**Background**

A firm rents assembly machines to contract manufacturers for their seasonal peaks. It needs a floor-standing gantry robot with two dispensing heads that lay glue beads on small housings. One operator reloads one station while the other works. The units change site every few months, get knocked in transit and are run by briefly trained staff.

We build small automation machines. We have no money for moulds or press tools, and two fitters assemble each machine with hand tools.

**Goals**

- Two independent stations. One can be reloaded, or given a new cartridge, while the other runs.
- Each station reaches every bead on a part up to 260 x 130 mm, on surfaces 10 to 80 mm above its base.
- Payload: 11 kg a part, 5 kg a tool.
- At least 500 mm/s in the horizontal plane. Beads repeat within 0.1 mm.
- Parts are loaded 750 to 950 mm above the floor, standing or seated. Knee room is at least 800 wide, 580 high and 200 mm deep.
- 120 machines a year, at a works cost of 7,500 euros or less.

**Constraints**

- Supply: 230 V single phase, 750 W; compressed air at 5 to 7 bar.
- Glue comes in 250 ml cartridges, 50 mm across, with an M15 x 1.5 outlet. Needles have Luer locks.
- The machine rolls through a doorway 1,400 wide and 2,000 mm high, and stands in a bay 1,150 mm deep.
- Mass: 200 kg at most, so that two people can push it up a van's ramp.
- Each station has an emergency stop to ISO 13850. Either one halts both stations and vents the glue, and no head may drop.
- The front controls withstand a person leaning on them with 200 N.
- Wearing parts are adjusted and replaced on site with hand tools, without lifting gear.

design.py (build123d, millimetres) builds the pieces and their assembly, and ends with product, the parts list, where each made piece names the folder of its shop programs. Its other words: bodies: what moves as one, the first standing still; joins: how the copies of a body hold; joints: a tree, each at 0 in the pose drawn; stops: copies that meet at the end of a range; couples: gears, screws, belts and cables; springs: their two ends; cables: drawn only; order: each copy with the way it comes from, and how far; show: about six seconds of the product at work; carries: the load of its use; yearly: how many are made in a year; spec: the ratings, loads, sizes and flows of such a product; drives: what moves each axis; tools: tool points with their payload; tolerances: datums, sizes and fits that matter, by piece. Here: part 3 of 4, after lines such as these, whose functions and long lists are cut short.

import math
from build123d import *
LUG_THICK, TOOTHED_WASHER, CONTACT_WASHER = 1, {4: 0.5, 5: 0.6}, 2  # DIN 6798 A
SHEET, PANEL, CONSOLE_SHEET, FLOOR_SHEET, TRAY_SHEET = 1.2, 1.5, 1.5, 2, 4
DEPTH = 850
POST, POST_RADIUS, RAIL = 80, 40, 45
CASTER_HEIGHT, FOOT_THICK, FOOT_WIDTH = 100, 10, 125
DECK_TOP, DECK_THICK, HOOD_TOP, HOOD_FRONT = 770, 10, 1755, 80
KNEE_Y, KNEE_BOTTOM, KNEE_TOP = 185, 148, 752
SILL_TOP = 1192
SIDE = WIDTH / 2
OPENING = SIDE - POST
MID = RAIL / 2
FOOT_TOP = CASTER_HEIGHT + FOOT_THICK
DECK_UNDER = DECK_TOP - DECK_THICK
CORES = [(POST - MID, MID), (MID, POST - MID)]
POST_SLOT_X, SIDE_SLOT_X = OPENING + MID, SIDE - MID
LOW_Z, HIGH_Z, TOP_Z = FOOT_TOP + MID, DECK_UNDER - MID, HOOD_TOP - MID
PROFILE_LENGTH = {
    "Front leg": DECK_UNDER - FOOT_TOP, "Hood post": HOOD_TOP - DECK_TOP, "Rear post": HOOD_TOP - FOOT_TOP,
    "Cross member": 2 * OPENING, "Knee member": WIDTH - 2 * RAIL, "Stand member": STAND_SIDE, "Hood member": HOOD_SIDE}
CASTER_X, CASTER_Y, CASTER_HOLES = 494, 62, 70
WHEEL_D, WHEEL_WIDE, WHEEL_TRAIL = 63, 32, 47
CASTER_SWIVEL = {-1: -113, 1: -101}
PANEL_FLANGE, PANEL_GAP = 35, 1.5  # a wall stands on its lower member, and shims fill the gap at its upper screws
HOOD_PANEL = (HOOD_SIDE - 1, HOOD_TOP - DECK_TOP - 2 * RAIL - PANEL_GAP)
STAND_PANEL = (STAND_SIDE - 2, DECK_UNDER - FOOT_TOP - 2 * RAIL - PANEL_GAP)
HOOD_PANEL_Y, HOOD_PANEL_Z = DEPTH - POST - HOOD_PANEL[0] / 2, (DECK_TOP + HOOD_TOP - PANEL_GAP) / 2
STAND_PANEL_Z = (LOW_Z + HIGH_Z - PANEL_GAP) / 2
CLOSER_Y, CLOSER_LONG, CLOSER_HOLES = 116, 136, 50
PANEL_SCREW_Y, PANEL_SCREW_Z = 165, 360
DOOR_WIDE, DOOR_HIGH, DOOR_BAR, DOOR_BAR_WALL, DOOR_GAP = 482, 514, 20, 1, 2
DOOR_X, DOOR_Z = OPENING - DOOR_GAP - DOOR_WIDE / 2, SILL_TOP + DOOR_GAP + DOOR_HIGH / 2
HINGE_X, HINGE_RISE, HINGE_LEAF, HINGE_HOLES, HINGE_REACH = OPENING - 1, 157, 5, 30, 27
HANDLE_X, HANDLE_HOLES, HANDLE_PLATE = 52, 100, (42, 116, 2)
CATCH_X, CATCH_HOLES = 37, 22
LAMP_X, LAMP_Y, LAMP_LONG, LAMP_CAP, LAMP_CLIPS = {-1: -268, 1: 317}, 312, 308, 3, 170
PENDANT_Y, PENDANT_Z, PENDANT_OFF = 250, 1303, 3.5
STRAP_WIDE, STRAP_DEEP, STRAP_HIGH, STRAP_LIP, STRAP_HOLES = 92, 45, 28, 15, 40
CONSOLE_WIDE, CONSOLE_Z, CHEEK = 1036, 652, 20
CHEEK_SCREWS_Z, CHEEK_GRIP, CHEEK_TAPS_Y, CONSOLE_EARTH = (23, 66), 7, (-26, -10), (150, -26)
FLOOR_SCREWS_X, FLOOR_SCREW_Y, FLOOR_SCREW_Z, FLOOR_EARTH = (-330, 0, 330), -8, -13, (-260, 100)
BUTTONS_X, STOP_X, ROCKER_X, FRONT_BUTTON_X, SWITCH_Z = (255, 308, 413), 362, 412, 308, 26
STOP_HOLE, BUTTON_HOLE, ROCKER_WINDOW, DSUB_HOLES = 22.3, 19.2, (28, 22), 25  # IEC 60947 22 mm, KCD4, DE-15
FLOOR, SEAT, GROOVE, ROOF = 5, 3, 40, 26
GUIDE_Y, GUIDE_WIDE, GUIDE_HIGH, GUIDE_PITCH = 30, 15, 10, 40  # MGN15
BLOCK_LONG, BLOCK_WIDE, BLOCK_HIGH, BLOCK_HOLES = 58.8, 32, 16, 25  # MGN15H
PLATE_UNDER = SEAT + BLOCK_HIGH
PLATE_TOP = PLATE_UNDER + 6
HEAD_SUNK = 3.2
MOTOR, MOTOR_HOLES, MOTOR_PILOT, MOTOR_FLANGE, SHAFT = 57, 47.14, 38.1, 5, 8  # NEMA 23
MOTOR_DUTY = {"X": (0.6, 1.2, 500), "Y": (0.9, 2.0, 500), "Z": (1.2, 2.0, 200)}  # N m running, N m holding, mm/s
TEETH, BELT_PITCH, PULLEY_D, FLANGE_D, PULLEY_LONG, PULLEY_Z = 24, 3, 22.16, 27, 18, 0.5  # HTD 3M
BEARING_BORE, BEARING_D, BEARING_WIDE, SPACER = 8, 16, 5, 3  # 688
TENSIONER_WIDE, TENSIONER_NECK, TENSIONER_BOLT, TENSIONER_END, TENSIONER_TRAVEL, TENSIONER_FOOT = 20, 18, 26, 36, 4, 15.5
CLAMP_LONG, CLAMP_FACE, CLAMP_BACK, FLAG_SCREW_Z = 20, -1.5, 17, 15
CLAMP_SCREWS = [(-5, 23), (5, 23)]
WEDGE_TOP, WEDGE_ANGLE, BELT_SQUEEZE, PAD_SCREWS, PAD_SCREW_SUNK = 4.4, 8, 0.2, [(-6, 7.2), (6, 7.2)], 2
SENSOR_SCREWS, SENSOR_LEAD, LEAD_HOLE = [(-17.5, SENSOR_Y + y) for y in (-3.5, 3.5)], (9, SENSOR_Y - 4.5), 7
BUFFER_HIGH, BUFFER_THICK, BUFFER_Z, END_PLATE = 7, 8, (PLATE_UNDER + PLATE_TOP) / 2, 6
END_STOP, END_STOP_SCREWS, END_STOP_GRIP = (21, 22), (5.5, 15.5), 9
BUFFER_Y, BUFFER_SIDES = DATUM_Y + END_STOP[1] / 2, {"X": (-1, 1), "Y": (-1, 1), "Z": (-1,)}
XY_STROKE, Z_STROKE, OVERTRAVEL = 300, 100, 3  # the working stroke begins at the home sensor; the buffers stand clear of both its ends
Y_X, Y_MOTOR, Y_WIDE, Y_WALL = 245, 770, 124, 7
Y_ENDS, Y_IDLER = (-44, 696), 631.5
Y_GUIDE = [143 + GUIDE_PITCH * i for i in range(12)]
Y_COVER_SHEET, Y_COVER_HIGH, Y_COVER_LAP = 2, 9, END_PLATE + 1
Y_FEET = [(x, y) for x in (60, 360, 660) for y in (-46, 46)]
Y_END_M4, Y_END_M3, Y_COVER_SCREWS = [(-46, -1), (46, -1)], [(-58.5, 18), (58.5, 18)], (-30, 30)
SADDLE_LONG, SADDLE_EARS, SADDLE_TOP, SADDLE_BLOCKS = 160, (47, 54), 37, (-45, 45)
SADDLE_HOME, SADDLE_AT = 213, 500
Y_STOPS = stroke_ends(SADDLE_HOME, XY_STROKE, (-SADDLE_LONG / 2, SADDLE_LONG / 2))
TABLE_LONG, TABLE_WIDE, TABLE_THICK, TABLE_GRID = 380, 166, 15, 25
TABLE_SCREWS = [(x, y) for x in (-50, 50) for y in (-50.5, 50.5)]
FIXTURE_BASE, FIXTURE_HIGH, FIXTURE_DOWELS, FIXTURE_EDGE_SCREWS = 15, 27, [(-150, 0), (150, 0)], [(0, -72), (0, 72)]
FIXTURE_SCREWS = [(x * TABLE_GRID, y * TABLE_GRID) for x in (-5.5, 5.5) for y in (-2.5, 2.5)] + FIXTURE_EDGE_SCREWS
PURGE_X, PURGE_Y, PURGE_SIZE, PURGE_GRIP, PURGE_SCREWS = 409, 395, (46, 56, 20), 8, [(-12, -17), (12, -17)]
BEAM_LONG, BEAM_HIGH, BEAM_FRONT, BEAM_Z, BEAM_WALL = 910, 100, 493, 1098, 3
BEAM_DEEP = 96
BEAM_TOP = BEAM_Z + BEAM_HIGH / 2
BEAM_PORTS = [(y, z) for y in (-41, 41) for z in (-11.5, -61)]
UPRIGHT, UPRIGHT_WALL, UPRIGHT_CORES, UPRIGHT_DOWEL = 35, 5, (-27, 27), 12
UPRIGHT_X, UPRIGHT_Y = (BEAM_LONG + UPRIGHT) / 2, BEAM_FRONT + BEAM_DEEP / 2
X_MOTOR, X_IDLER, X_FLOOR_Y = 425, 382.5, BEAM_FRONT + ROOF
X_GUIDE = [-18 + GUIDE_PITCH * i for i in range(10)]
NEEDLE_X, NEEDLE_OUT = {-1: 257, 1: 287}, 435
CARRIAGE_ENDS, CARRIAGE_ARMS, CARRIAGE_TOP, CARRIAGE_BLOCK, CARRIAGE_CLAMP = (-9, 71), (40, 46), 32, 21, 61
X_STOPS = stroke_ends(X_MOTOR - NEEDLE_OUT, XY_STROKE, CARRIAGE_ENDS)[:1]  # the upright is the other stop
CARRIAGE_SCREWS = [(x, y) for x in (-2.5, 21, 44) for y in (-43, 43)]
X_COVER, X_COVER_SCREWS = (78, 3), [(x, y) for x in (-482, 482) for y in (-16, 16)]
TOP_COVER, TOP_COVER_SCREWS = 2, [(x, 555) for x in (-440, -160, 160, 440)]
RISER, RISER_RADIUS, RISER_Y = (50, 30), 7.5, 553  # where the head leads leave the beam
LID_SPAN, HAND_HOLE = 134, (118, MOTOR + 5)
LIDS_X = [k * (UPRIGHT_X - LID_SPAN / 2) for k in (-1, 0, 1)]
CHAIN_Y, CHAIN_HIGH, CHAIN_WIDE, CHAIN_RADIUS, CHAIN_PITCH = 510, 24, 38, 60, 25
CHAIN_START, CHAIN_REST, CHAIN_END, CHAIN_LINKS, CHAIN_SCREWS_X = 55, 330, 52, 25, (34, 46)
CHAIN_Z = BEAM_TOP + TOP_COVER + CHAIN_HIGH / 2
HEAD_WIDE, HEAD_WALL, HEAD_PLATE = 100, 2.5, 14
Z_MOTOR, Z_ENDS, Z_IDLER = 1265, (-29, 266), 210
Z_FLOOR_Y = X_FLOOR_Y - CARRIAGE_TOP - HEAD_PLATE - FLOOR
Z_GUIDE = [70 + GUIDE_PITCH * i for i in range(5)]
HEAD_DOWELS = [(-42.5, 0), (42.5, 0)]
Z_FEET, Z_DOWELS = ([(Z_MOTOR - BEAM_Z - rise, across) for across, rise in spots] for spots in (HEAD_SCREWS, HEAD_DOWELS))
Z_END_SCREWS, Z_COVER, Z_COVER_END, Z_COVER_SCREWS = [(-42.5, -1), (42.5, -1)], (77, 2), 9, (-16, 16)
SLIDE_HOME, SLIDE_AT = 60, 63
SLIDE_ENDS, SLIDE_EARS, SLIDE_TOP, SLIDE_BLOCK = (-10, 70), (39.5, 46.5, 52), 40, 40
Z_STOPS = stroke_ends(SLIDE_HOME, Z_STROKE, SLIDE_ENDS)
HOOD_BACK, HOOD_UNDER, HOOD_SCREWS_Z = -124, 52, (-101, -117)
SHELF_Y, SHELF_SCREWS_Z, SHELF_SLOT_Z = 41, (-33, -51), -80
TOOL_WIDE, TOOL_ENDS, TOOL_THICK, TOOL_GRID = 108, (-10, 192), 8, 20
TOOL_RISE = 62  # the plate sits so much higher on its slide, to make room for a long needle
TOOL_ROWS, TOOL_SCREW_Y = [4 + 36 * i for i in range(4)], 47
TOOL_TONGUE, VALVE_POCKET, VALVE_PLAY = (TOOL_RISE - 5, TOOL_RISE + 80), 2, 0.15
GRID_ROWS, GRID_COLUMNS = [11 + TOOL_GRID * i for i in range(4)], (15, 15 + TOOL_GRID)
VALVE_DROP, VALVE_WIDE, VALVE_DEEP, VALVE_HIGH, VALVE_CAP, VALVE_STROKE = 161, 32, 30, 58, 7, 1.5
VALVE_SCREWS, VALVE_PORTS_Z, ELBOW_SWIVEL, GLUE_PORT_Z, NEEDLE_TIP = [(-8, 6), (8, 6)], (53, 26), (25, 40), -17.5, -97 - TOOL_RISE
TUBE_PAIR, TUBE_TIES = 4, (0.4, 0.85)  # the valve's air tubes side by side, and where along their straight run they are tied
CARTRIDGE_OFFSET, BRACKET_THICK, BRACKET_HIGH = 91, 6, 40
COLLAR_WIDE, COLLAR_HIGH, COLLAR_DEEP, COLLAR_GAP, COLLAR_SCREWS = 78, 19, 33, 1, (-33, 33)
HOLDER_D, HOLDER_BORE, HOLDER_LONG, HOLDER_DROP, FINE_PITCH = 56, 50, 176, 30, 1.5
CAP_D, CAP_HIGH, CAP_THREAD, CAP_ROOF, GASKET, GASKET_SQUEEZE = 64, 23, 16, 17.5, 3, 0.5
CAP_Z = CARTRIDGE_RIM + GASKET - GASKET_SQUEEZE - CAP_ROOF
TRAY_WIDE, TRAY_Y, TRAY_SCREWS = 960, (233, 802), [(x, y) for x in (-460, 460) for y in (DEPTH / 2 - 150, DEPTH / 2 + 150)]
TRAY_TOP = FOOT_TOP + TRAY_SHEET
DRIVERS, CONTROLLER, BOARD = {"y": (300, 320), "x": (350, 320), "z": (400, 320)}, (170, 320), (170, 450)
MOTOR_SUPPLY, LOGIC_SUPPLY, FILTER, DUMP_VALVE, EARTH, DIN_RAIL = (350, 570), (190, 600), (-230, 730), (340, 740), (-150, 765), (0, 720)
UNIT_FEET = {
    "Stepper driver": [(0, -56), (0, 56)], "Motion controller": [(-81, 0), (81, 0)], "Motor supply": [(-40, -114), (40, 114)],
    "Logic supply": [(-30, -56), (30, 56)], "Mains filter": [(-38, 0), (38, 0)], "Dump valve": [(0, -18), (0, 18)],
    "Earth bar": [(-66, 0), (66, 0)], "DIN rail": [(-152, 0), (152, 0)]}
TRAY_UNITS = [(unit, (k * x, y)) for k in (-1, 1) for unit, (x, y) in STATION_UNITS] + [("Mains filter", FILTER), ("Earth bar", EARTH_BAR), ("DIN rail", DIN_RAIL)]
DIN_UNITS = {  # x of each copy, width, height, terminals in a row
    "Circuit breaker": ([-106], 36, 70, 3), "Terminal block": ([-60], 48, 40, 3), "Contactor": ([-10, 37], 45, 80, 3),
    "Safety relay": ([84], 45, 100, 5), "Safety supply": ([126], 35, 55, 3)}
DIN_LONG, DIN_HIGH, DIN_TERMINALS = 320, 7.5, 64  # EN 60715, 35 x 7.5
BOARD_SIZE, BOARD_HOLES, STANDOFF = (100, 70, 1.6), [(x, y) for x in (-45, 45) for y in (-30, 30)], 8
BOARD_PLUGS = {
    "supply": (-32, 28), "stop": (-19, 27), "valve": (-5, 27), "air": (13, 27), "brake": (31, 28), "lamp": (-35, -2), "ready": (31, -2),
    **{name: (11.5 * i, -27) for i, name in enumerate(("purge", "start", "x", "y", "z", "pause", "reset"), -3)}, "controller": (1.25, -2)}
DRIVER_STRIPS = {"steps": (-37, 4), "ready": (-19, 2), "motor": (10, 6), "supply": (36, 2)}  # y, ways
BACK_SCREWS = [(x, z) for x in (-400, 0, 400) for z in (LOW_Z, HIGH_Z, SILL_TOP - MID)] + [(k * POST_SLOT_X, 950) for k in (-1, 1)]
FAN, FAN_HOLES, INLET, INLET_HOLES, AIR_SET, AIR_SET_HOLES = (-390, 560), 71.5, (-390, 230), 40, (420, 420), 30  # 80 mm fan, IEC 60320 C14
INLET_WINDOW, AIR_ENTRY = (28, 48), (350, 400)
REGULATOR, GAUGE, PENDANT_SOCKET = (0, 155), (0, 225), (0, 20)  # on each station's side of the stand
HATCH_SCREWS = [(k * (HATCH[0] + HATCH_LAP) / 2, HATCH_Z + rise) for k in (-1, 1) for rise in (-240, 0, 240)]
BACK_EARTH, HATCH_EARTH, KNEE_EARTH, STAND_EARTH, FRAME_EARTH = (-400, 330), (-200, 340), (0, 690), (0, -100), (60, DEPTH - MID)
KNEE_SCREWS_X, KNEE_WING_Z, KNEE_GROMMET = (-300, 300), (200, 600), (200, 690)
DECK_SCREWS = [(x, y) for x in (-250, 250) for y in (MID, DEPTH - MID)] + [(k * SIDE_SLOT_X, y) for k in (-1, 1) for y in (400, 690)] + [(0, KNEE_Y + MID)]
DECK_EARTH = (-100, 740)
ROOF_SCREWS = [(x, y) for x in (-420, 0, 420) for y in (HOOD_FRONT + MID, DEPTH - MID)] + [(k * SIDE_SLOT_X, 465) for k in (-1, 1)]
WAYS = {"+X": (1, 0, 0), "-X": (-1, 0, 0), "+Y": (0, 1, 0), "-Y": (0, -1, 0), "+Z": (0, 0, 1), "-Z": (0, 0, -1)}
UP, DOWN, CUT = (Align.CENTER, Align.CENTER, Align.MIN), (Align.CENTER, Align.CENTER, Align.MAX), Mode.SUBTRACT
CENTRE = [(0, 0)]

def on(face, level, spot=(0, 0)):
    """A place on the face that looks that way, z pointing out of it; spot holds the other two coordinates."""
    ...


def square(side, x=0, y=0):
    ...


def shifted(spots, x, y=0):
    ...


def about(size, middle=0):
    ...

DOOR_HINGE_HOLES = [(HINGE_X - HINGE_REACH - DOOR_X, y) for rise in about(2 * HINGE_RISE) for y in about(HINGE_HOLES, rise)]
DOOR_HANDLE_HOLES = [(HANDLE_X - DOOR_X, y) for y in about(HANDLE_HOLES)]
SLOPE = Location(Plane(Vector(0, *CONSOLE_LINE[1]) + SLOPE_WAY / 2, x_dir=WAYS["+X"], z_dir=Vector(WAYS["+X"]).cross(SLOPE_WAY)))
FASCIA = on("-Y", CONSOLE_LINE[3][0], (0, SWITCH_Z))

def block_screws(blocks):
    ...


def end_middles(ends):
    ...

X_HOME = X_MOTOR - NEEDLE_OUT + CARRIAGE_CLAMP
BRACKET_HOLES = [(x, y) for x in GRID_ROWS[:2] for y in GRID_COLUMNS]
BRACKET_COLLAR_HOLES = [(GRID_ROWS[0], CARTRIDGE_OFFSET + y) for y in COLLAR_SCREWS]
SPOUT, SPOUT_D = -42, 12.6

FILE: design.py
def make_cable_tie():
    """Drawn tight round two 4 mm tubes."""
    with BuildPart() as piece:
        with BuildSketch():
            SlotCenterToCenter(TUBE_PAIR, 6)
            with Locations((7, 0)):
                Rectangle(5, 5)
            SlotCenterToCenter(TUBE_PAIR, TUBE_PAIR - 0.3, mode=CUT)
        extrude(amount=2.4, both=True)
    return piece.part


# ================================================================ where each copy stands, and how it gets there
WORLD = Location()
SIDES = {-1: "left", 1: "right"}
OUT_BEHIND, OUT_IN_FRONT, DROP = [0, DEPTH, 0], [0, -DEPTH, 0], [0, 0, -70]
LOCKED = ("Cap screw M3", "Cap screw M4", "Button screw M3", "Sunk screw M4", "Set screw", "Hex bolt M4", "Hex bolt M5")  # the sizes that the axes use
places, bodies, profiles, earth_lugs = {}, {"frame": []}, {}, {}
order, joins, joints, stops, couples, drives, tools, springs, cables, flows = [], [], [], [], [], [], [], [], [], []


def frame_at(origin, x, z):
    return Location(Plane(origin, x_dir=x, z_dir=z))


def point(frame, *local):
    return [round(v, 3) for v in (frame * Pos(*local)).position]


def way(frame, face):
    return [round(v, 6) for v in (frame * Pos(*WAYS[face])).position - frame.position]


def copy_at(piece, at, body="frame"):
    places.setdefault(piece, []).append(at)
    name = f"{piece}-{len(places[piece])}"
    bodies.setdefault(body, []).append(name)
    return name


def put(steps, names, frame=WORLD, face="+Z", travel=40, then=()):
    """then: further moves outward, where the straight way ends inside the machine."""
    out = way(frame, face)
    steps.append({"put": names, "path": [[travel * v for v in out], *then]} if then else {"put": names, "from": out, "travel": travel})
    return names


def fit(steps, piece, at, face="+Z", body="frame", travel=40, then=()):
    """One copy, brought from the side that this face of it looks to."""
    return put(steps, [copy_at(piece, at, body)], at, face, travel, then)[0]


def group(steps, name, frame=WORLD, face="+Z", travel=60):
    """Steps that are done aside; the result comes in as one."""
    aside = []
    steps.append({"group": name, "steps": aside})
    put(steps, ["@" + name], frame, face, travel)
    return aside


def screw(steps, piece, frame, face, level, spots, body="frame", then=()):
    names = [copy_at(piece + ", thread lock" * piece.startswith(LOCKED), frame * on(face, level, spot), body) for spot in spots]
    return put(steps, names, frame, face, int(piece.rpartition("x")[2]) + 10, then)


def profile_at(spot):
    """The post or member that has a slot at this point."""
    for name, (at, length, cores, _) in profiles.items():
        x, y, z = point(at.inverse(), *spot)
        if 0 < z < length and any(math.hypot(x - u, y - v) < MID for u, v in cores):
            return name


def slot_screw(steps, piece, frame, face, level, spots, grip, then=()):
    """Screws whose heads bear at level, through grip of metal, into nuts that were slid into the profile behind."""
    for spot in spots:
        seat = frame * on(face, level, spot) * Pos(0, 0, -grip)
        at, _, _, nuts = profiles[profile_at(point(seat, 0, 0, -5))]
        nuts.append(copy_at("Slot nut", frame_at(seat.position, way(at, "+Z"), way(seat, "+Z"))))
    return screw(steps, piece, frame, face, level, spots, then=then)


def add_profile(steps, piece, at, face="+Z", travel=60):
    """A post or member with its slot nuts; a member has an anchor connector at each end."""
    length, name, is_member = PROFILE_LENGTH[piece], copy_at(piece, at), "member" in piece
    aside = group(steps, name.lower(), WORLD, face, travel)
    put(aside, [name])
    profiles[name] = at, length, CENTRE if is_member else CORES, put(aside, [], at, "+Z", length)
    for end in (at, at * Pos(0, 0, length) * Rot(180, 0, 0)) if is_member else ():
        fit(aside, "Anchor barrel", end, "+X")
        fit(aside, "Anchor bolt", end, "-Z", travel=50)
        fit(aside, "Anchor grub screw", end, "+X")
        fit(aside, "Slot nut", frame_at(end.position, WAYS[face], way(end, "+Z")), "-Z")


def add_cross_member(y, z, travel, holes="-Y"):
    add_profile(order, "Cross member", frame_at((-OPENING, y, z), WAYS[holes], WAYS["+X"]), travel=travel)


def add_ladder(name, z):
    """Both side members of the stand, with the knee member between them."""
    aside = group(order, name, travel=HOOD_TOP - z + RAIL)
    for k in SIDES:
        add_profile(aside, "Stand member", frame_at((k * SIDE_SLOT_X, POST, z), (k, 0, 0), WAYS["+Y"]))
    add_profile(aside, "Knee member", frame_at((RAIL - SIDE, KNEE_Y + MID, z), WAYS["+Y"], WAYS["+X"]), "+Y", DEPTH - KNEE_Y)


def add_caster(k, y, name):
    plate = Pos(k * CASTER_X, y)
    fork = plate * Rot(0, 0, CASTER_SWIVEL[k])
    wheel, foot = fork * on("+Y", 0, (WHEEL_TRAIL, WHEEL_D / 2)), fork * Pos(-12, 0)
    put(order, [copy_at("Caster plate", plate), copy_at("Caster housing", fork, name), copy_at("Caster thumbwheel", foot, name),
                copy_at("Caster pad", foot, name), copy_at("Caster wheel", wheel, name + " wheel")], face="-Z")
    for u, v in square(CASTER_HOLES):
        bolt = copy_at("Hex bolt M8x12", plate * on("-Z", CASTER_HEIGHT - 4, (u, v)))
        order.append({"put": [bolt], "path": [[0, 0, -13], [u, v, 0]]})
    joints.append({"name": name, "type": "hinge", "on": "frame", "moves": name, "at": point(plate, 0, 0, 85), "axis": WAYS["+Z"]})
    joints.append({"name": name + " wheel", "type": "hinge", "on": name, "moves": name + " wheel", "at": point(wheel), "axis": way(wheel, "+Z")})


def add_stand():
    put(order, [copy_at("Foot plate", Pos(k * SIDE, DEPTH / 2, CASTER_HEIGHT) * Rot(0, 0, 90 + 90 * k)) for k in SIDES])
    for k, side in SIDES.items():
        add_profile(order, "Front leg", Pos(k * SIDE, 0, FOOT_TOP) * Rot(0, 0, 45 + 45 * k))
        add_profile(order, "Rear post", Pos(k * SIDE, DEPTH, FOOT_TOP) * Rot(0, 0, 225 - 45 * k))
        screw(order, "Sunk screw M8x25", WORLD, "-Z", CASTER_HEIGHT, [(k * (SIDE - u), y) for u, v in CORES for y in (v, DEPTH - v)])
        add_caster(k, CASTER_Y, f"{side} front caster")
        add_caster(k, DEPTH - CASTER_Y, f"{side} rear caster")
    add_ladder("lower ladder", LOW_Z)
    add_cross_member(DEPTH - MID, LOW_Z, HOOD_TOP)
    add_tray()
    add_frame_earth()
    for k in SIDES:
        closer = wall_frame(k, SIDE - RAIL, CLOSER_Y, LOW_Z)
        fit(order, "Knee closer", closer)
        slot_screw(order, "Button screw M5x10", closer, "+Z", PANEL, [(x, 0) for x in about(CLOSER_HOLES)], PANEL)
    steps = group(order, "knee panel", travel=DECK_TOP)
    knee = fit(steps, "Knee panel", WORLD)
    add_clinch_nuts(steps, knee, [on("+Y", KNEE_Y, (x, CONSOLE_Z + FLOOR_SCREW_Z)) for x in FLOOR_SCREWS_X])
    add_earth_stud(steps, knee, on("+Y", KNEE_Y, KNEE_EARTH), PANEL)
    slot_screw(order, "Button screw M5x10", WORLD, "+Y", RAIL + PANEL, [(k * POST_SLOT_X, z) for k in SIDES for z in KNEE_WING_Z], PANEL)
    for k in SIDES:
        joins.append([fit(order, "Grommet", on("-Y", KNEE_Y, (k * KNEE_GROMMET[0], KNEE_GROMMET[1])), "-Z"), knee, "snap"])
    add_ladder("upper ladder", HIGH_Z)
    slot_screw(order, "Button screw M5x10", WORLD, "-Y", KNEE_Y - PANEL, [(x, HIGH_Z) for x in KNEE_SCREWS_X], PANEL)
    add_cross_member(MID, HIGH_Z, 60, "+Y")
    add_cross_member(DEPTH - MID, HIGH_Z, HOOD_TOP - HIGH_Z + RAIL)
    for k in SIDES:
        add_stand_wall(k)
    steps = group(order, "deck", travel=HOOD_TOP - HIGH_Z)
    fit(steps, "Deck", Pos(0, 0, DECK_UNDER))
    for k in SIDES:
        add_profile(steps, "Hood post", Pos(k * SIDE, HOOD_FRONT, DECK_TOP) * Rot(0, 0, 45 + 45 * k))
        screw(steps, "Sunk screw M8x25", WORLD, "-Z", DECK_UNDER, [(k * (SIDE - u), HOOD_FRONT + v) for u, v in CORES])
    screw(order, "Sunk screw M8x25", WORLD, "+Z", DECK_TOP, [(k * (SIDE - u), v) for k in SIDES for u, v in CORES])
    slot_screw(order, "Sunk screw M5x20", WORLD, "+Z", DECK_TOP, DECK_SCREWS, DECK_THICK)
    add_earth(order, "Deck-1", on("-Z", DECK_UNDER, DECK_EARTH), [DROP, OUT_BEHIND])


def wall_frame(k, x=SIDE, y=DEPTH / 2, z=STAND_PANEL_Z):
    """On a side of the stand: y is up and z inward."""
    return frame_at((k * x, y, z), (0, -k, 0), (-k, 0, 0))


def add_wall(name, piece, size, at, then=()):
    """Gives the steps in which the panel is fitted out aside, and the panel."""
    steps = group(order, name, at, "-Z")
    panel, spots = fit(steps, piece, at), [(x, MID) for x in about(2 * PANEL_SCREW_Y)]
    for face, j in (("+Y", -1), ("-Y", 1)):
        upper = way(at, face)[2] < 0
        if upper:
            put(order, [copy_at("Panel shim", at * on(face, j * (size[1] / 2 + PANEL_GAP), spot)) for spot in spots], at, "-Z")
        slot_screw(order, "Button screw M5x10", at, face, j * (size[1] / 2 - PANEL), spots, PANEL + PANEL_GAP * upper, then)
    return steps, panel


def add_stand_wall(k):
    """With the station's glue regulator, its gauge and the pendant's socket, which are worked from beside the console."""
    at = wall_frame(k)
    steps, panel = add_wall(f"{SIDES[k]} stand wall", "Stand panel", STAND_PANEL, at, [[-k * 70, 0, 0], [0, 0, DECK_TOP]])
    add_earth_stud(steps, panel, at * Pos(*STAND_EARTH, PANEL) * Rot(0, 0, 90 + 90 * k), PANEL)
    fit(steps, "Air regulator", at * Pos(*REGULATOR, PANEL))
    fit(steps, "Panel nut", at * on("-Z", 0, REGULATOR))
    fit(steps, "Pressure gauge", at * on("-Z", 0, GAUGE))
    fit(steps, "Panel nut", at * Pos(*GAUGE, PANEL))
    socket = at * on("-Z", 0, PENDANT_SOCKET)
    fit(steps, "Pendant socket", socket, "-Z")
    put(steps, [copy_at("Jack post", socket * Pos(x, 0)) for x in about(DSUB_HOLES)], socket)
    fit(steps, "Pendant plug", socket)
    put(steps, [copy_at("Plug thumb screw", socket * Pos(x, 0)) for x in about(DSUB_HOLES)], socket)


def stacked(steps, at, layers, then=()):
    """Lays (piece, thickness) on each other, and gives the height."""
    z = 0
    for piece, thick in layers:
        fit(steps, piece, at * Pos(0, 0, z), then=then)
        z += thick
    return z


def add_lug(steps, plate, at, then):
    """A ring terminal between two toothed washers: one bites into the metal, the other locks the joint."""
    washer = "Toothed washer M4", TOOTHED_WASHER[4]
    earth_lugs[plate] = at * Pos(0, 0, washer[1])
    return stacked(steps, at, [washer, ("Earth lug", LUG_THICK), washer], then)


def add_frame_earth():
    """A serrated steel washer bridges the slot and cuts through the anodising."""
    at = Pos(*FRAME_EARTH, LOW_Z + MID)
    earth_lugs["frame"] = at * Pos(0, 0, CONTACT_WASHER)
    grip = stacked(order, at, [("Contact washer", CONTACT_WASHER), ("Frame earth lug", LUG_THICK), ("Toothed washer M5", TOOTHED_WASHER[5])])
    slot_screw(order, "Cap screw M5x16", at, "+Z", grip, CENTRE, grip)


def add_earth(steps, plate, at, then=()):
    """A lug screwed to bare metal: on the deck the anodising is scraped off under it."""
    screw(steps, "Button screw M4x8", at, "+Z", add_lug(steps, plate, at, then), CENTRE, then=then)


def add_earth_stud(steps, panel, at, sheet, then=()):
    """A flush stud in painted sheet, with its lug on a spot that was masked."""
    joins.append([fit(steps, "Earth stud", at * Pos(0, 0, -sheet), "-Z"), panel, "press"])
    fit(steps, "Nut M4", at * Pos(0, 0, add_lug(steps, panel, at, then)), then=then)


def add_clinch_nuts(steps, panel, seats, then=()):
    joins.extend([fit(steps, "Clinch nut", seat, then=then), panel, "press"] for seat in seats)


def add_tray():
    steps = group(order, "tray", travel=DECK_TOP)
    fit(steps, "Tray", Pos(0, 0, FOOT_TOP))
    put(steps, [copy_at(unit, Pos(*at, TRAY_TOP)) for unit, at in TRAY_UNITS])
    screw(steps, "Button screw M4x6", WORLD, "+Z", TRAY_TOP + 2, [spot for unit, at in TRAY_UNITS[:-1] for spot in shifted(UNIT_FEET[unit], *at)])
    screw(steps, "Button screw M4x6", WORLD, "+Z", TRAY_TOP + 1, shifted(UNIT_FEET["DIN rail"], *DIN_RAIL))
    for unit, (xs, *_) in DIN_UNITS.items():
        joins.extend([fit(steps, unit, Pos(x, DIN_RAIL[1], TRAY_TOP + DIN_HIGH)), "DIN rail-1", "snap"] for x in xs)
    add_earth(steps, "Tray-1", Pos(*EARTH, TRAY_TOP))
    for k in SIDES:
        at = Pos(k * BOARD[0], BOARD[1], TRAY_TOP)
        put(steps, [copy_at("Board pillar", at * Pos(*spot)) for spot in BOARD_HOLES])
        fit(steps, "Terminal board", at * Pos(0, 0, STANDOFF))
        screw(steps, "Button screw M3x6", at, "+Z", STANDOFF + BOARD_SIZE[2], BOARD_HOLES)
    screw(order, "Button screw M5x10", WORLD, "+Z", TRAY_TOP, TRAY_SCREWS)


def add_guides(steps, axis, at, holes, end_stops, blocks, body, moving):
    """Two rails, each against its datum edge, with their blocks, and the end stops; gives a buffer of each end."""
    names = []
    for y in about(2 * GUIDE_Y):
        names += put(steps, [copy_at(f"{axis} rail", at * Pos(0, y, SEAT), body), *(copy_at("Guide block", at * Pos(x, y, SEAT), moving) for x in blocks)], at)[1:]
    covered = [hole for hole in holes if any(abs(hole - x) < BLOCK_LONG / 2 + 6 for x in blocks)]
    for row in ([hole for hole in holes if hole not in covered], covered):
        screw(steps, "Cap screw M3x12", at, "+Z", SEAT + GUIDE_HIGH - 4.5, [(x, y) for x in row for y in about(2 * GUIDE_Y)], body)
    push = math.copysign(blocks[-1] - blocks[0] + BLOCK_LONG + 12, sum(holes) / len(holes) - blocks[0])  # the blocks are pushed off the last screws
    steps[-1]["aside"] = {name: [push * v for v in way(at, "+X")] for name in names}
    buffers = [add_end_stop(steps, at * Pos(x + sense * BUFFER_THICK, k * BUFFER_Y, SEAT) * Rot(0, 0, 90 - 90 * sense), body)
               for k in BUFFER_SIDES[axis] for x, sense in end_stops]
    return buffers[:len(end_stops)]


def add_end_stop(steps, at, body):
    stop = copy_at("End stop", at, body)
    aside = group(steps, stop.lower(), at)
    put(aside, [stop])
    pad = fit(aside, "Buffer pad", at * on("+X", 0, (0, BUFFER_Z - SEAT)), "-Z", body)
    joins.append([pad, stop, "glue"])  # self-adhesive
    screw(steps, "Cap screw M4x16", at, "+Z", END_STOP_GRIP, [(x, 0) for x in END_STOP_SCREWS], body)
    return pad


def add_drive(steps, name, motor, base, at, body, moving, idler_x, clamp_x, home_x, sense):
    """Motor, pulley, idler, tensioner, belt, clamp and home sensor of one axis. sense: +1 if the joint counts along the axis' own x."""
    rotor, wheel, face = f"{name} rotor", f"{name} idler", at * Pos(0, 0, -FLOOR)
    aside = group(steps, f"{name} motor", at, "-Z", 100)
    unit = [copy_at(f"{motor} motor", face, body), copy_at(f"{motor} motor rotor", face, rotor)]
    put(aside, unit + [copy_at("Z brake", face, body)] if motor == "Z" else unit)
    pulley = fit(aside, "Pulley", at * Pos(0, 0, PULLEY_Z), body=rotor)
    screw(aside, "Set screw M4x5", at, "+X", SHAFT / 2 + 4.5, [(0, PULLEY_Z + PULLEY_LONG / 2)], rotor)
    screw(steps, "Cap screw M4x12", face, "-Z", -MOTOR_FLANGE, square(MOTOR_HOLES), body)

    sensor = at * Pos(home_x - CLAMP_LONG / 2, 0)
    fit(steps, "Home sensor", sensor, body=body)
    screw(steps, "Cap screw M3x6", sensor, "+Z", 2, SENSOR_SCREWS, body)
    joins.append([fit(steps, "Cable bush", sensor * Pos(*SENSOR_LEAD), body=body), base, "snap"])

    end = at * Pos(idler_x, 0)
    aside = group(steps, f"{name} tensioner", at)
    fit(aside, "Tensioner", end, body=body)
    screw(aside, "Hex bolt M4x10", end, "+X", TENSIONER_BOLT + 12.5, [(0, TENSIONER_FOOT / 2)], body)
    screw(steps, "Hex bolt M5x20", end, "+Z", TENSIONER_FOOT, [(TENSIONER_BOLT, 0)], body)  # a spanner reaches both heads from the side
    idler, inside = copy_at("Idler", end * Pos(0, 0, PULLEY_Z), wheel), []
    for z in (0, SPACER + BEARING_WIDE):
        bearing = end * Pos(0, 0, z + SPACER)
        inside += [copy_at("Idler spacer", end * Pos(0, 0, z), body), copy_at("Bearing inner ring", bearing, body), copy_at("Bearing outer ring", bearing, wheel)]
    # The slack belt is laid round the pulley and into the empty fork. The idler is set between its strands and slid in; the axle follows, with thread lock.
    band = copy_at(f"{motor} belt", at, body)
    steps.append({"put": [band], "in_place": "wound"})
    put(steps, [idler, *inside], at, "-X", FLANGE_D, [[40 * v for v in way(at, "+Z")]])
    fit(steps, "Idler axle", end, body=body)

    grip = at * Pos(clamp_x, 0)
    fit(steps, "Belt pad", grip, "-Y", moving, 3, [[40 * v for v in way(at, "+Z")]])
    aside = group(steps, f"{name} clamp", at)
    clamp = fit(aside, "Belt clamp", grip, body=moving)
    fit(aside, "Home flag", grip * on("-Y", CLAMP_FACE), body=moving)
    screw(aside, "Button screw M3x6", grip, "-Y", CLAMP_FACE - SHEET, [(x, FLAG_SCREW_Z) for x, _ in CLAMP_SCREWS], moving)
    screw(steps, "Button screw M3x12", grip, "+Z", PLATE_TOP - PAD_SCREW_SUNK, PAD_SCREWS, moving)

    for turning, centre in ((rotor, at), (wheel, end)):
        joints.append({"name": turning, "type": "hinge", "on": body, "moves": turning, "at": point(centre, 0, 0, PULLEY_LONG / 2), "axis": way(at, "+Z")})
    couples.append({"follows": rotor, "drive": name, "ratio": -sense * 360 / (TEETH * BELT_PITCH), "between": [pulley, clamp], "belt": band})
    couples.append({"follows": wheel, "drive": rotor, "between": [idler, pulley], "belt": band})
    running, holding, speed = MOTOR_DUTY[motor]
    newtons = 2000 * math.pi / (TEETH * BELT_PITCH)
    drives.append({"joint": name, "by": unit, "rated": round(running * newtons), "peak": round(0.8 * holding * newtons), "speed": speed, "brake": motor == "Z"})


def add_carriage(steps, piece, at, blocks, clamp, body):
    name = fit(steps, piece, at, body=body)
    screw(steps, "Cap screw M3x6", at, "+Z", PLATE_TOP - HEAD_SUNK, block_screws(blocks), body)
    screw(steps, "Cap screw M3x8", at, "+Z", PLATE_TOP - HEAD_SUNK, shifted(CLAMP_SCREWS, clamp), body)
    return name


def add_slide(name, on_body, body, at, axis, low, stroke, carriage, buffers, **more):
    joints.append({"name": name, "type": "slide", "on": on_body, "moves": body, "at": at, "axis": WAYS[axis], "range": [low, low + stroke], **more})
    stops.extend({"joint": name, "at": end, "between": [carriage, buffer]} for end, buffer in zip((low, low + stroke), buffers))


def y_frame(k):
    return frame_at((k * Y_X, Y_MOTOR, DECK_TOP + FLOOR), WAYS["-Y"], WAYS["+Z"])


def x_frame(k):
    return frame_at((k * X_MOTOR, X_FLOOR_Y, BEAM_Z), (-k, 0, 0), WAYS["-Y"])


def z_frame(k):
    return frame_at((k * NEEDLE_X[k], Z_FLOOR_Y, Z_MOTOR), WAYS["-Z"], WAYS["-Y"])


def tool_frame(k):
    """On the tool plate's front face."""
    return z_frame(k) * Pos(SLIDE_AT - TOOL_RISE, 0, SLIDE_TOP + TOOL_THICK)


def valve_frame(k):
    return Pos(*point(tool_frame(k), VALVE_DROP, 0, VALVE_DEEP / 2 - VALVE_POCKET))


def elbow_frames(k):
    return [valve_frame(k) * on("-Y", -VALVE_DEEP / 2, (0, z)) * Rot(0, 0, -k * swivel) for z, swivel in zip(VALVE_PORTS_Z, ELBOW_SWIVEL)]


def tube_run(k, outward):
    """The straight in which the valve's air tubes come down: its top, the ties, and its foot."""
    top, foot = (Vector(x + k * outward, y, z) for x, y, z in (point(valve_frame(k), k * 36, -85, 235), point(elbow_frames(k)[0], 0, 34, 9)))
    return [top + (foot - top) * share for share in (0, *TUBE_TIES, 1)]

def holder_frame(k):
    return Pos(*point(tool_frame(k), HOLDER_DROP, -k * CARTRIDGE_OFFSET, BRACKET_THICK + COLLAR_DEEP))


def add_y_axis(k):
    name, body, at = f"{SIDES[k]} y", f"{SIDES[k]} table", y_frame(k)
    saddle = at * Pos(SADDLE_AT, 0)
    steps = group(order, f"{name} module", travel=120)
    base = fit(steps, "Y base", at)
    buffers = add_guides(steps, "Y", at, Y_GUIDE, Y_STOPS, [SADDLE_AT + x for x in SADDLE_BLOCKS], "frame", body)
    add_drive(steps, name, "Y", base, at, "frame", body, Y_IDLER, SADDLE_AT, SADDLE_HOME, -1)
    carriage = add_carriage(steps, "Y saddle", saddle, SADDLE_BLOCKS, 0, body)
    add_slide(name, "frame", body, point(saddle, 0, 0, PLATE_UNDER), "+Y", SADDLE_AT - SADDLE_HOME - XY_STROKE - OVERTRAVEL, XY_STROKE + 2 * OVERTRAVEL, carriage, buffers)
    for face, x in zip(("-X", "+X"), end_middles(Y_ENDS)):
        fit(steps, "Y end plate", at * Pos(x, 0), face)
        screw(steps, "Button screw M4x12", at, face, x + WAYS[face][0] * END_PLATE / 2, Y_END_M4)
        screw(steps, "Button screw M3x12", at, face, x + WAYS[face][0] * END_PLATE / 2, Y_END_M3)
    screw(order, "Sunk screw M5x16", at, "+Z", SEAT, Y_FEET)
    fit(order, "Y cover", at * Pos(0, 0, ROOF))
    screw(order, "Button screw M3x6", at, "+Z", ROOF + Y_COVER_SHEET, [(x, y) for x in end_middles(Y_ENDS) for y in Y_COVER_SCREWS])

    table = saddle * Pos(0, 0, SADDLE_TOP)
    plate = fit(order, "Table", table, body=body)
    screw(order, "Cap screw M4x16", table, "+Z", TABLE_THICK - 6, TABLE_SCREWS, body)
    joins.extend([fit(order, "Dowel", table * Pos(*spot, TABLE_THICK - 9), body=body), plate, "press"] for spot in FIXTURE_DOWELS)
    fixture = fit(order, "Fixture", table * Pos(0, 0, TABLE_THICK), body=body)
    screw(order, "Cap screw M5x16", table, "+Z", TABLE_THICK + FIXTURE_BASE - 7, FIXTURE_SCREWS, body)
    tools.append({"on": fixture, "at": point(table, 0, 0, TABLE_THICK + FIXTURE_BASE), "payload_kg": 11})
    purge = Pos(k * PURGE_X, PURGE_Y, DECK_TOP)
    fit(order, "Purge block", purge)
    screw(order, "Cap screw M5x16", purge, "+Z", PURGE_GRIP, PURGE_SCREWS)


def add_bridge():
    beam = frame_at((0, X_FLOOR_Y, BEAM_Z), WAYS["+X"], WAYS["-Y"])
    for k in SIDES:
        joins.append([fit(order, "Dowel", Pos(k * (UPRIGHT_X + UPRIGHT_DOWEL), UPRIGHT_Y + UPRIGHT_CORES[0], DECK_TOP - 9)), "Deck-1", "press"])
    steps = group(order, "bridge", travel=120)
    base = fit(steps, "Beam", beam)
    for k, side in SIDES.items():
        name, body, at, needle, outward = f"{side} x", f"{side} head", x_frame(k), X_MOTOR - NEEDLE_X[k], "+X" if k > 0 else "-X"
        [buffer] = add_guides(steps, "X", at, X_GUIDE, X_STOPS, [needle + CARRIAGE_BLOCK], "frame", body)
        add_drive(steps, name, "X", base, at, "frame", body, X_IDLER, needle + CARRIAGE_CLAMP, X_HOME, -k)
        carriage = add_carriage(steps, "X carriage", at * Pos(needle, 0), [CARRIAGE_BLOCK], CARRIAGE_CLAMP, body)
        aside = group(steps, f"{side} upright", face=outward)
        column = fit(aside, f"{side.title()} upright", Pos(k * UPRIGHT_X, UPRIGHT_Y, DECK_TOP))
        pads = [fit(aside, "Buffer pad", at * on("-X", X_MOTOR - BEAM_LONG / 2, (j * BUFFER_Y, BUFFER_Z)), "-Z") for j in BUFFER_SIDES["X"]]
        joins.extend([pad, column, "glue"] for pad in pads)
        put(steps, [copy_at("Cap screw M6x16", beam * on(outward, k * (BEAM_LONG / 2 + UPRIGHT_WALL), port)) for port in BEAM_PORTS], face=outward, travel=60)
        low = min(k * NEEDLE_OUT, k * (NEEDLE_OUT - XY_STROKE)) - k * NEEDLE_X[k] - OVERTRAVEL
        add_slide(name, "frame", body, [k * CHAIN_REST, CHAIN_Y, CHAIN_Z], "+X", low, XY_STROKE + 2 * OVERTRAVEL, carriage, [buffer, pads[0]][::k], flexes=f"{side.title()} cable chain-1")
    for lid in LIDS_X:
        fit(steps, "Motor lid", on("+Y", BEAM_FRONT + BEAM_DEEP, (lid, BEAM_Z)))
        screw(steps, "Button screw M3x6", WORLD, "+Y", BEAM_FRONT + BEAM_DEEP + SHEET, [(x, BEAM_Z) for x in about(LID_SPAN, lid)])
    fit(steps, "Beam front cover", beam * Pos(0, 0, ROOF))
    screw(steps, "Button screw M3x6", beam, "+Z", ROOF + X_COVER[1], X_COVER_SCREWS)
    fit(steps, "Beam top cover", Pos(0, 0, BEAM_TOP))
    screw(steps, "Button screw M3x6", WORLD, "+Z", BEAM_TOP + TOP_COVER, TOP_COVER_SCREWS)
    joins.append([fit(steps, "Riser grommet", Pos(0, RISER_Y, BEAM_TOP + TOP_COVER)), base, "snap"])
    screw(order, "Cap screw M8x25", WORLD, "-Z", DECK_UNDER, [(k * UPRIGHT_X, UPRIGHT_Y + y) for k in SIDES for y in UPRIGHT_CORES], then=[DROP, OUT_BEHIND])


def add_head(k):
    side = SIDES[k]
    name, head, body, at = f"{side} z", f"{side} head", f"{side} slide", z_frame(k)
    plate, slide = x_frame(k) * Pos(X_MOTOR - NEEDLE_X[k], 0, CARRIAGE_TOP), at * Pos(SLIDE_AT, 0)
    steps = group(order, f"{side} head plate", plate)
    dowelled = fit(steps, "Head plate", plate, body=head)
    joins.extend([fit(steps, "Dowel", plate * Pos(*spot, HEAD_PLATE - 9), body=head), dowelled, "press"] for spot in HEAD_DOWELS)
    screw(order, "Cap screw M3x16", plate, "+Z", HEAD_PLATE - 4, CARRIAGE_SCREWS, head)
    steps = group(order, f"{name} module", at, travel=160)
    base = fit(steps, "Z base", at, body=head)
    buffers = add_guides(steps, "Z", at, Z_GUIDE, Z_STOPS, [SLIDE_AT + SLIDE_BLOCK], head, body)
    add_drive(steps, name, "Z", base, at, head, body, Z_IDLER, SLIDE_AT, SLIDE_HOME, -1)
    carriage = add_carriage(steps, "Z slide", slide, [SLIDE_BLOCK], 0, body)
    add_slide(name, head, body, point(slide, SLIDE_BLOCK, 0, PLATE_UNDER), "+Z", SLIDE_AT - SLIDE_HOME - Z_STROKE - OVERTRAVEL, Z_STROKE + 2 * OVERTRAVEL, carriage, buffers)
    for piece, face, x in zip(("Z top plate", "Z bottom plate"), ("-X", "+X"), end_middles(Z_ENDS)):
        fit(steps, piece, at * Pos(x, 0), face, head)
        screw(steps, "Sunk screw M4x12", at, face, x + WAYS[face][0] * END_PLATE / 2, Z_END_SCREWS, head)
    fit(steps, "Solenoid valve", at * Pos(Z_ENDS[0], -k * SHELF_Y), "+X", head)
    screw(steps, "Sunk screw M4x12", at, "-X", Z_ENDS[0] - END_PLATE, [(-k * SHELF_Y, z) for z in SHELF_SCREWS_Z], head)
    screw(order, "Cap screw M4x12", at, "+Z", SEAT - 4.4, Z_FEET, head)
    fit(order, "Z cover", at * Pos(0, 0, ROOF), body=head)
    screw(order, "Button screw M3x8", at, "+Z", ROOF + Z_COVER[1], [(x, y) for x in end_middles(Z_ENDS) for y in Z_COVER_SCREWS], head)

    tray = Pos(0, CHAIN_Y, CHAIN_Z) * Rot(0, 0, 90 - 90 * k)
    put(order, [copy_at("Chain fixed run", tray), copy_at(f"{side.title()} cable chain", tray, head)], tray, "+X")
    screw(order, "Button screw M3x8", WORLD, "+Z", BEAM_TOP + TOP_COVER + 3, [(k * x, CHAIN_Y) for x in CHAIN_SCREWS_X])
    screw(order, "Sunk screw M4x12", at, "-X", Z_ENDS[0] - END_PLATE, [(k * SHELF_Y, z) for z in SHELF_SCREWS_Z], head)
    fit(order, "Motor hood", at, "-Z", head, 140)
    for j, face in ((-1, "-Y"), (1, "+Y")):
        screw(order, "Button screw M3x6", at, face, j * (HEAD_WIDE / 2 + SHEET), [(end_middles(Z_ENDS)[0], z) for z in HOOD_SCREWS_Z], head)


def add_valve(k):
    side = SIDES[k]
    name, body, face, at = f"{side} valve", f"{side} slide", tool_frame(k), valve_frame(k)
    chamber = at * Rot(0, 0, 90 + 90 * k)
    fit(order, "Tool plate", face * Pos(0, 0, -TOOL_THICK), body=body)
    screw(order, "Cap screw M4x10", face, "+Z", -4.4, [(x + TOOL_RISE, y) for x in TOOL_ROWS[:2] for y in about(2 * TOOL_SCREW_Y)], body)
    steps = group(order, name, face)
    fixed = [copy_at(piece, at, body) for piece in ("Valve cylinder", "Valve cap", "Valve seal body", "Valve outlet")]
    spool, spring = copy_at("Valve spool", at, f"{side} spool"), copy_at("Valve spring", at * Pos(0, 0, 12), body)
    put(steps, [*fixed, copy_at("Valve chamber", chamber, body), spool, spring])
    for elbow in elbow_frames(k):
        fit(steps, "Air elbow", elbow, body=body)
    fit(steps, "Glue fitting", chamber * on("+X", 14, (0, GLUE_PORT_Z)), body=body)
    needle = fit(steps, "Needle", at, "-Z", body)
    screw(order, "Cap screw M3x35", at, "-Y", -VALVE_DEEP / 2, VALVE_SCREWS, body)
    top, *ties, foot = tube_run(k, TUBE_PAIR / 2)
    across = Vector(0, k, 0).cross(top - foot)
    order.append({"put": [copy_at("Cable tie", frame_at(tie, across, top - foot), body) for tie in ties], "in_place": "tied"})
    add_slide(name, body, f"{side} spool", point(at), "-Z", 0, VALVE_STROKE, spool, [fixed[1], fixed[0]])
    springs.append({"copy": spring, "from": [body, point(at, 0, 0, 12)], "to": [f"{side} spool", point(at, 0, 0, 40)]})
    drives.append({"joint": name, "by": [fixed[0], spool], "rated": 120, "peak": 150, "speed": 50})
    tools.append({"on": needle, "at": point(at, 0, 0, NEEDLE_TIP), "payload_kg": 5})
    flows.append({"of": "glue", "bar": 5, "in": point(chamber, 16, 0, GLUE_PORT_Z), "out": point(at, 0, 0, -60), "open": {name: VALVE_STROKE}, "shut": {name: 0}, "bore": 1})


def add_cartridge(k):
    side = SIDES[k]
    body, face, at = f"{side} slide", tool_frame(k), holder_frame(k)
    collar = at * Pos(0, 0, HOLDER_DROP - GRID_ROWS[0])
    steps = group(order, f"{side} bracket", face)
    fit(steps, "Cartridge bracket", face * Pos(0, 0, BRACKET_THICK / 2) * Rot(90 + 90 * k, 0, 0), body=body)
    fit(steps, "Cartridge saddle", collar, "-Y", body)
    screw(steps, "Cap screw M4x12", face, "-Z", 0, [(x, -k * y) for x, y in BRACKET_COLLAR_HOLES], body)
    screw(order, "Cap screw M4x12", face, "+Z", BRACKET_THICK, [(x, -k * y) for x, y in BRACKET_HOLES], body)
    steps = group(order, f"{side} holder", face, travel=80)
    tube = fit(steps, "Holder tube", at, body=body)
    fit(steps, "Holder cone", at, "-Z", body)
    joins.append([fit(order, "Cartridge clamp", collar * Rot(0, 0, 180), "+Y", body), tube, "clamp"])
    screw(order, "Cap screw M4x35", collar, "-Y", 6 - COLLAR_DEEP, [(x, 0) for x in COLLAR_SCREWS], body)
    steps = group(order, f"{side} cartridge", travel=HOLDER_LONG - SPOUT + 25)
    put(steps, [copy_at("Cartridge", at, body), copy_at("Cartridge plunger", at, body)])
    fit(steps, "Cartridge adapter", at, "-Z", body)
    fit(steps, "Glue fitting", at * on("-Z", SPOUT), body=body)
    steps = group(order, f"{side} cap")
    cap = fit(steps, "Holder cap", at * Pos(0, 0, CAP_Z), body=body)
    joins.append([fit(steps, "Cap gasket", at * Pos(0, 0, CAP_Z + CAP_ROOF - GASKET), "-Z", body), cap, "snap"])
    fit(steps, "Air fitting", at * Pos(0, 0, CAP_Z + CAP_HIGH), body=body)


def add_console():
    at = Pos(0, 0, CONSOLE_Z)
    put(order, [copy_at("Console cheek", at * Pos(k * POST_SLOT_X, 0)) for k in SIDES], face="-Y")
    slot_screw(order, "Cap screw M5x16", at, "-Y", -CHEEK_GRIP, [(k * POST_SLOT_X, z) for k in SIDES for z in CHEEK_SCREWS_Z], CHEEK_GRIP)
    order[-1]["travel"] = 70
    steps = group(order, "console", face="-Y", travel=80)
    console = fit(steps, "Console", at)
    add_clinch_nuts(steps, console, [at * Pos(x, FLOOR_SCREW_Y, CONSOLE_SHEET) for x in FLOOR_SCREWS_X], [OUT_BEHIND])
    add_earth_stud(steps, console, at * Pos(*CONSOLE_EARTH, CONSOLE_SHEET), CONSOLE_SHEET, [OUT_BEHIND])
    behind = on("-Z", -CONSOLE_SHEET)
    for k in SIDES:
        for seat in [at * SLOPE * Pos(k * x, 0) for x in BUTTONS_X] + [at * FASCIA * Pos(k * FRONT_BUTTON_X, 0)]:
            fit(steps, "Push button", seat)
            fit(steps, "Button nut", seat * behind, travel=24)
        stop, rocker = at * SLOPE * Pos(k * STOP_X, 0), at * FASCIA * Pos(k * ROCKER_X, 0)
        put(steps, [copy_at("Stop button", stop), copy_at("Stop mushroom", stop)], stop)
        fit(steps, "Panel nut", stop * behind, travel=24)
        joins.append([put(steps, [copy_at("Rocker switch", rocker), copy_at("Rocker", rocker)], rocker)[0], console, "snap"])
    screw(order, "Button screw M4x8", at, "-Z", 0, [(k * POST_SLOT_X, y) for k in SIDES for y in CHEEK_TAPS_Y])
    steps = group(order, "console floor", face="-Z")
    add_earth_stud(steps, fit(steps, "Console floor", at), at * Pos(*FLOOR_EARTH), FLOOR_SHEET)
    screw(order, "Button screw M4x6", at, "-Z", -FLOOR_SHEET, [(x, FLOOR_SCREW_Y) for x in FLOOR_SCREWS_X])
    screw(order, "Button screw M4x6", at, "-Y", KNEE_Y - PANEL - FLOOR_SHEET, [(x, FLOOR_SCREW_Z) for x in FLOOR_SCREWS_X])


def pendant_frame(k):
    return frame_at((k * SIDE, PENDANT_Y, PENDANT_Z), (0, k, 0), (k, 0, 0))


def lamp_frame(k):
    return Pos(LAMP_X[k], LAMP_Y, HOOD_TOP) * Rot(0, 0, 90 - 90 * k)


def add_hood():
    for k in SIDES:
        inward = [-k * 130, 0, 0]
        for z in (DECK_TOP + MID, TOP_Z):
            add_profile(order, "Hood member", frame_at((k * SIDE_SLOT_X, HOOD_FRONT + POST, z), (k, 0, 0), WAYS["+Y"]), travel=HOOD_TOP - z + RAIL)
            if z < TOP_Z:
                nuts = put(order, [], travel=HOOD_TOP - DECK_TOP)
        wall = frame_at((k * SIDE, HOOD_PANEL_Y, HOOD_PANEL_Z), WAYS["+Y"], (-k, 0, 0))
        add_wall(f"{SIDES[k]} hood wall", f"{SIDES[k].title()} hood panel", HOOD_PANEL, wall, [inward, OUT_IN_FRONT])
        spots = [(y, MID) for y in about(2 * PANEL_SCREW_Z)]
        nuts.extend(copy_at("Slot nut", wall * on("-X", HOOD_PANEL[0] / 2, spot)) for spot in spots)
        screw(order, "Button screw M5x10", wall, "-X", HOOD_PANEL[0] / 2 - PANEL, spots, then=[inward, OUT_BEHIND])
        strap, spots = pendant_frame(k) * Pos(0, -STRAP_HIGH / 2), [(x, 0) for x in about(STRAP_HOLES)]
        holder = fit(order, "Pendant holder", strap)
        screw(order, "Button screw M5x10", strap, "+Z", SHEET, spots)
        order[-1]["travel"] = STRAP_DEEP + 15
        put(order, [copy_at("Nut M5", strap * on("-Z", -PANEL, spot)) for spot in spots], strap, "-Z", 15, [inward, OUT_IN_FRONT])
        joins.append([fit(order, "Pendant", pendant_frame(k) * Pos(0, 0, PENDANT_OFF), "+Y", travel=130), holder, "rests"])
    add_cross_member(DEPTH - MID, SILL_TOP - MID, HOOD_TOP - SILL_TOP + 60)
    add_cross_member(DEPTH - MID, TOP_Z, 60)
    add_cross_member(HOOD_FRONT + MID, TOP_Z, 60, "+Y")
    steps = group(order, "roof")
    fit(steps, "Roof", Pos(0, 0, HOOD_TOP))
    for k in SIDES:
        at, spots = lamp_frame(k), [(x, 0) for x in about(LAMP_CLIPS)]
        clips = put(steps, [copy_at("Lamp clip", at * Pos(*spot)) for spot in spots], face="-Z")
        screw(steps, "Button screw M4x6", at, "+Z", PANEL, spots)
        lamp, _ = put(steps, [copy_at("Lamp", at), copy_at("Lamp diffuser", at)], face="-Z")
        joins.extend([lamp, clip, "snap"] for clip in clips)
    slot_screw(order, "Button screw M5x10", WORLD, "+Z", HOOD_TOP + PANEL, ROOF_SCREWS, PANEL)


def add_door(k):
    body = f"{SIDES[k]} door"
    at = frame_at((k * DOOR_X, DEPTH, DOOR_Z), (k, 0, 0), WAYS["-Y"])
    latch = on("-Y", DEPTH - RAIL, (k * CATCH_X, TOP_Z))
    catch = fit(order, "Door catch", latch, then=[DROP, OUT_BEHIND])
    slot_screw(order, "Button screw M5x10", latch, "+Z", 2, [(x, 0) for x in about(CATCH_HOLES)], 2, [DROP, OUT_BEHIND])
    steps = group(order, body, at, "-Z")
    sheet, depth = fit(steps, "Door sheet", at, body=body), SHEET + DOOR_BAR / 2
    stiles = put(steps, [copy_at("Door stile", at * on("+Y", 0, (x, depth)), body) for x in about(DOOR_WIDE - DOOR_BAR)], at)
    bars = put(steps, [copy_at("Door bar", at * on("+X", 0, (k * y, depth)), body) for y in about(DOOR_HIGH - DOOR_BAR)], at)
    joins.extend([bar, sheet, "weld"] for bar in stiles + bars)  # TIG stitches
    joins.extend([bar, stile, "weld"] for bar in bars for stile in stiles)
    fit(steps, "Handle plate", at * Pos(HANDLE_X - DOOR_X, 0, SHEET), body=body)
    fit(steps, "Door handle", at * Pos(HANDLE_X - DOOR_X, 0), "-Z", body)
    screw(steps, "Button screw M5x10", at, "+Z", SHEET + HANDLE_PLATE[2], DOOR_HANDLE_HOLES, body)
    for rise in about(2 * HINGE_RISE):
        pin = at * Pos(HINGE_X - DOOR_X, rise, -HINGE_LEAF)
        leaves = put(steps, [copy_at("Hinge door leaf", pin, body), copy_at("Hinge fixed leaf", pin)], at, "-Z")
        slot_screw(order, "Sunk screw M5x16", pin, "-Z", 0, [(POST_SLOT_X - HINGE_X, y) for y in about(HINGE_HOLES)], HINGE_LEAF)
    screw(steps, "Sunk screw M5x12", at, "-Z", -HINGE_LEAF, DOOR_HINGE_HOLES, body)
    put(steps, [copy_at("Nut M5", at * Pos(*spot, SHEET), body) for spot in DOOR_HINGE_HOLES], at)
    joints.append({"name": body, "type": "hinge", "on": "frame", "moves": body, "at": point(pin), "axis": [0, 0, -k], "range": [0, 180], "holds_by": [catch, bars[1]]})
    stops.extend([{"joint": body, "at": 0, "between": [bars[1], catch]}, {"joint": body, "at": 180, "between": leaves}])


def add_back():
    inside = on("-Y", DEPTH)
    steps = group(order, "back", face="+Y", travel=80)
    panel = fit(steps, "Back panel", inside * Pos(0, 0, -PANEL))
    add_clinch_nuts(steps, panel, [inside * Pos(*spot) for spot in HATCH_SCREWS])
    add_earth_stud(steps, panel, inside * Pos(*BACK_EARTH), PANEL)
    fit(steps, "Fan", inside * Pos(*FAN))
    screw(steps, "Button screw M4x30", inside, "-Z", -PANEL, square(FAN_HOLES, *FAN))
    put(steps, [copy_at("Nut M4", inside * Pos(*spot, 25)) for spot in square(FAN_HOLES, *FAN)], inside)
    fit(steps, "Mains inlet", inside * Pos(*INLET))
    screw(steps, "Button screw M3x12", inside, "-Z", -PANEL, [(x, INLET[1]) for x in about(INLET_HOLES, INLET[0])])
    put(steps, [copy_at("Nut M3", inside * Pos(x, INLET[1], 5)) for x in about(INLET_HOLES, INLET[0])], inside)
    fit(steps, "Filter regulator", inside * Pos(*AIR_SET, -PANEL) * Rot(0, 180, 0))
    screw(steps, "Button screw M4x8", inside, "+Z", 0, [(x, AIR_SET[1]) for x in about(AIR_SET_HOLES, AIR_SET[0])])
    joins.append([fit(steps, "Grommet", inside * Pos(*AIR_ENTRY, -PANEL), "-Z"), panel, "snap"])
    slot_screw(order, "Button screw M5x10", inside, "-Z", -PANEL, BACK_SCREWS, PANEL)
    steps = group(order, "hatch", face="+Y")
    add_earth_stud(steps, fit(steps, "Service hatch", inside * Pos(0, 0, -2 * PANEL)), inside * Pos(*HATCH_EARTH, -PANEL), PANEL)
    screw(order, "Button screw M4x6", inside, "-Z", -2 * PANEL, HATCH_SCREWS)


def tidied(steps):
    """Leaves out the nut step of a profile that takes no nuts."""
    return [{**step, "steps": tidied(step["steps"])} if "group" in step else step for step in steps if step.get("put") != []]


add_stand()
for station in SIDES:
    add_y_axis(station)
add_bridge()
for station in SIDES:
    add_head(station)
    add_valve(station)
    add_cartridge(station)
add_console()
add_hood()
for station in SIDES:
    add_door(station)
add_back()


# ================================================================ cables and tubes
MAINS, EARTH_WIRE, POWER = (6, "black rubber"), (3, "#86b32d plastic"), (4.5, "#a02828 plastic")  # 3 x 0.75, 1.5 and 2 x 0.75 mm2
MOTOR_LEAD, CONTROL, SIGNAL = (5.5, "#8b9094 plastic"), (4.5, "#8b9094 plastic"), (3, "black rubber")  # 4 x 0.5, 12 x 0.08 and 3 x 0.14 mm2
AIR_MAIN, AIR, GLUE, ORANGE_LEAD = (6, "#3a78c8 plastic"), (4, "#d9dedc plastic"), (6, "white plastic"), (6, "#f07c30 plastic")
BEND = 3.3  # radius, in diameters
PENDANT_LOOP = 180  # height at which a pendant's lead turns up again
# Lanes of a head's lines: x and y in the upright, z in the beam, x and y in the riser, y and height in the chain; the beam's middle is left to the spanner
HEAD_LANES = {
    "sensor": (469, 545, 1054, 6.5, 543, 497, -2), "brake": (469, 548.5, 1054, 10, 547, 501, -2), "solenoid": (469, 552, 1054, 13.5, 551, 505, -2),
    "valve air": (474, 552, 1058.5, 7, 561, 509.5, 5), "glue air": (474, 547, 1058.5, 12, 556, 514.5, 5), "motor": (480, 547, 1065, 18.5, 560, 521, -2)}


def lead(kind, *course):
    """A cable round the corners given. Among them a name sets the body that holds what follows, and a number its bend radius."""
    (d, finish), corners, through = kind, [], []
    body, radius = "frame", BEND * d
    for item in course:
        if isinstance(item, str):
            body = item
        elif isinstance(item, int):
            radius = max(item, BEND * d)
        else:
            corners.append((Vector(*item), body, radius))
    legs = [b - a for (a, _, _), (b, _, _) in zip(corners, corners[1:])]
    room = [leg.length * (1 if i in (0, len(legs) - 1) else 0.5) for i, leg in enumerate(legs)]
    stations = [(*corners[0][:2], legs[0])]
    for i, (corner, body, radius) in enumerate(corners[1:-1]):
        reach = min(radius * math.tan(math.radians(legs[i].get_angle(legs[i + 1])) / 2), *room[i:i + 2])
        stations += [(corner + leg.normalized() * sign * reach, body, leg) for sign, leg in zip((-1, 1), legs[i:])]
    for at, body, leg in [*stations, (*corners[-1][:2], legs[-1])]:
        if through and math.dist(through[-1][1], tuple(at)) < 1:
            through.pop()
        through.append([body, [round(v, 2) for v in at], [round(v, 4) for v in leg.normalized()]])
    cables.append({"d": d, "finish": finish, "through": through})


def over(spot, z):
    return spot[0], spot[1], z


def hop(kind, start, end, z):
    """From one terminal up or down to the height z, across, and on to the other."""
    lead(kind, start, over(start, z), over(end, z), end)


def terminal(k, unit, x, y, high=38):
    return k * unit[0] + x, unit[1] + y, TRAY_TOP + high


def driver(k, axis, strip):
    return terminal(k, DRIVERS[axis], 0, DRIVER_STRIPS[strip][0], 76)


def plug(k, name):
    return terminal(k, BOARD, *BOARD_PLUGS[name], STANDOFF + BOARD_SIZE[2])


def din(name, column, row, copy=0):
    xs, wide, high, ways = DIN_UNITS[name]
    return terminal(1, DIN_RAIL, xs[copy] + column * wide / ways, row * DIN_TERMINALS / 2, DIN_HIGH + high - 15)


def dump_port(k, port):
    return terminal(k, DUMP_VALVE, 32 * port, 0, 43)


def regulator(k, port):
    return point(wall_frame(k), 9 * port, REGULATOR[1] - 26, PANEL + 20)


def inlet_tab(rise):
    return INLET[0], DEPTH - 28, INLET[1] + rise


def wire_mains():
    inlet, fan, filtered = inlet_tab(-12), (FAN[0] + 30, DEPTH - 18, FAN[1] - 40), terminal(1, FILTER, -22, 0)
    lead(MAINS, inlet, (INLET[0], 780, inlet[2]), over(filtered, inlet[2]), filtered)
    hop(MAINS, terminal(1, FILTER, 22, 0), din("Circuit breaker", -1, 1), 205)
    hop(MAINS, din("Circuit breaker", -1, -1), din("Terminal block", 1, 1), 205)
    hop(MAINS, din("Circuit breaker", 1, -1), din("Safety supply", 0, 1), 295)
    hop(SIGNAL, din("Safety supply", 1, 1), fan, 350)
    hop(SIGNAL, din("Safety supply", 1, -1), din("Safety relay", 2, -1), 225)
    for copy in (0, 1):
        hop(CONTROL, din("Safety relay", copy - 2, 1), din("Contactor", 0, -1, copy), 240 - 10 * copy)  # coil and mirror contact
    hop(SIGNAL, din("Safety relay", 1, 1), terminal(1, CONTROLLER, -32.5, 45), 280)
    hop(SIGNAL, terminal(1, CONTROLLER, -47.5, -45), terminal(-1, CONTROLLER, 47.5, -45), 170)
    for k in SIDES:
        outside, x, z = DEPTH + PANEL + 24, AIR_ENTRY[0], AIR_ENTRY[1] - 3.5 * k
        lead(AIR_MAIN, (AIR_SET[0] - 42, outside, z), (x, outside, z), (x, 790, z), over(dump_port(k, 1), z), dump_port(k, 1))
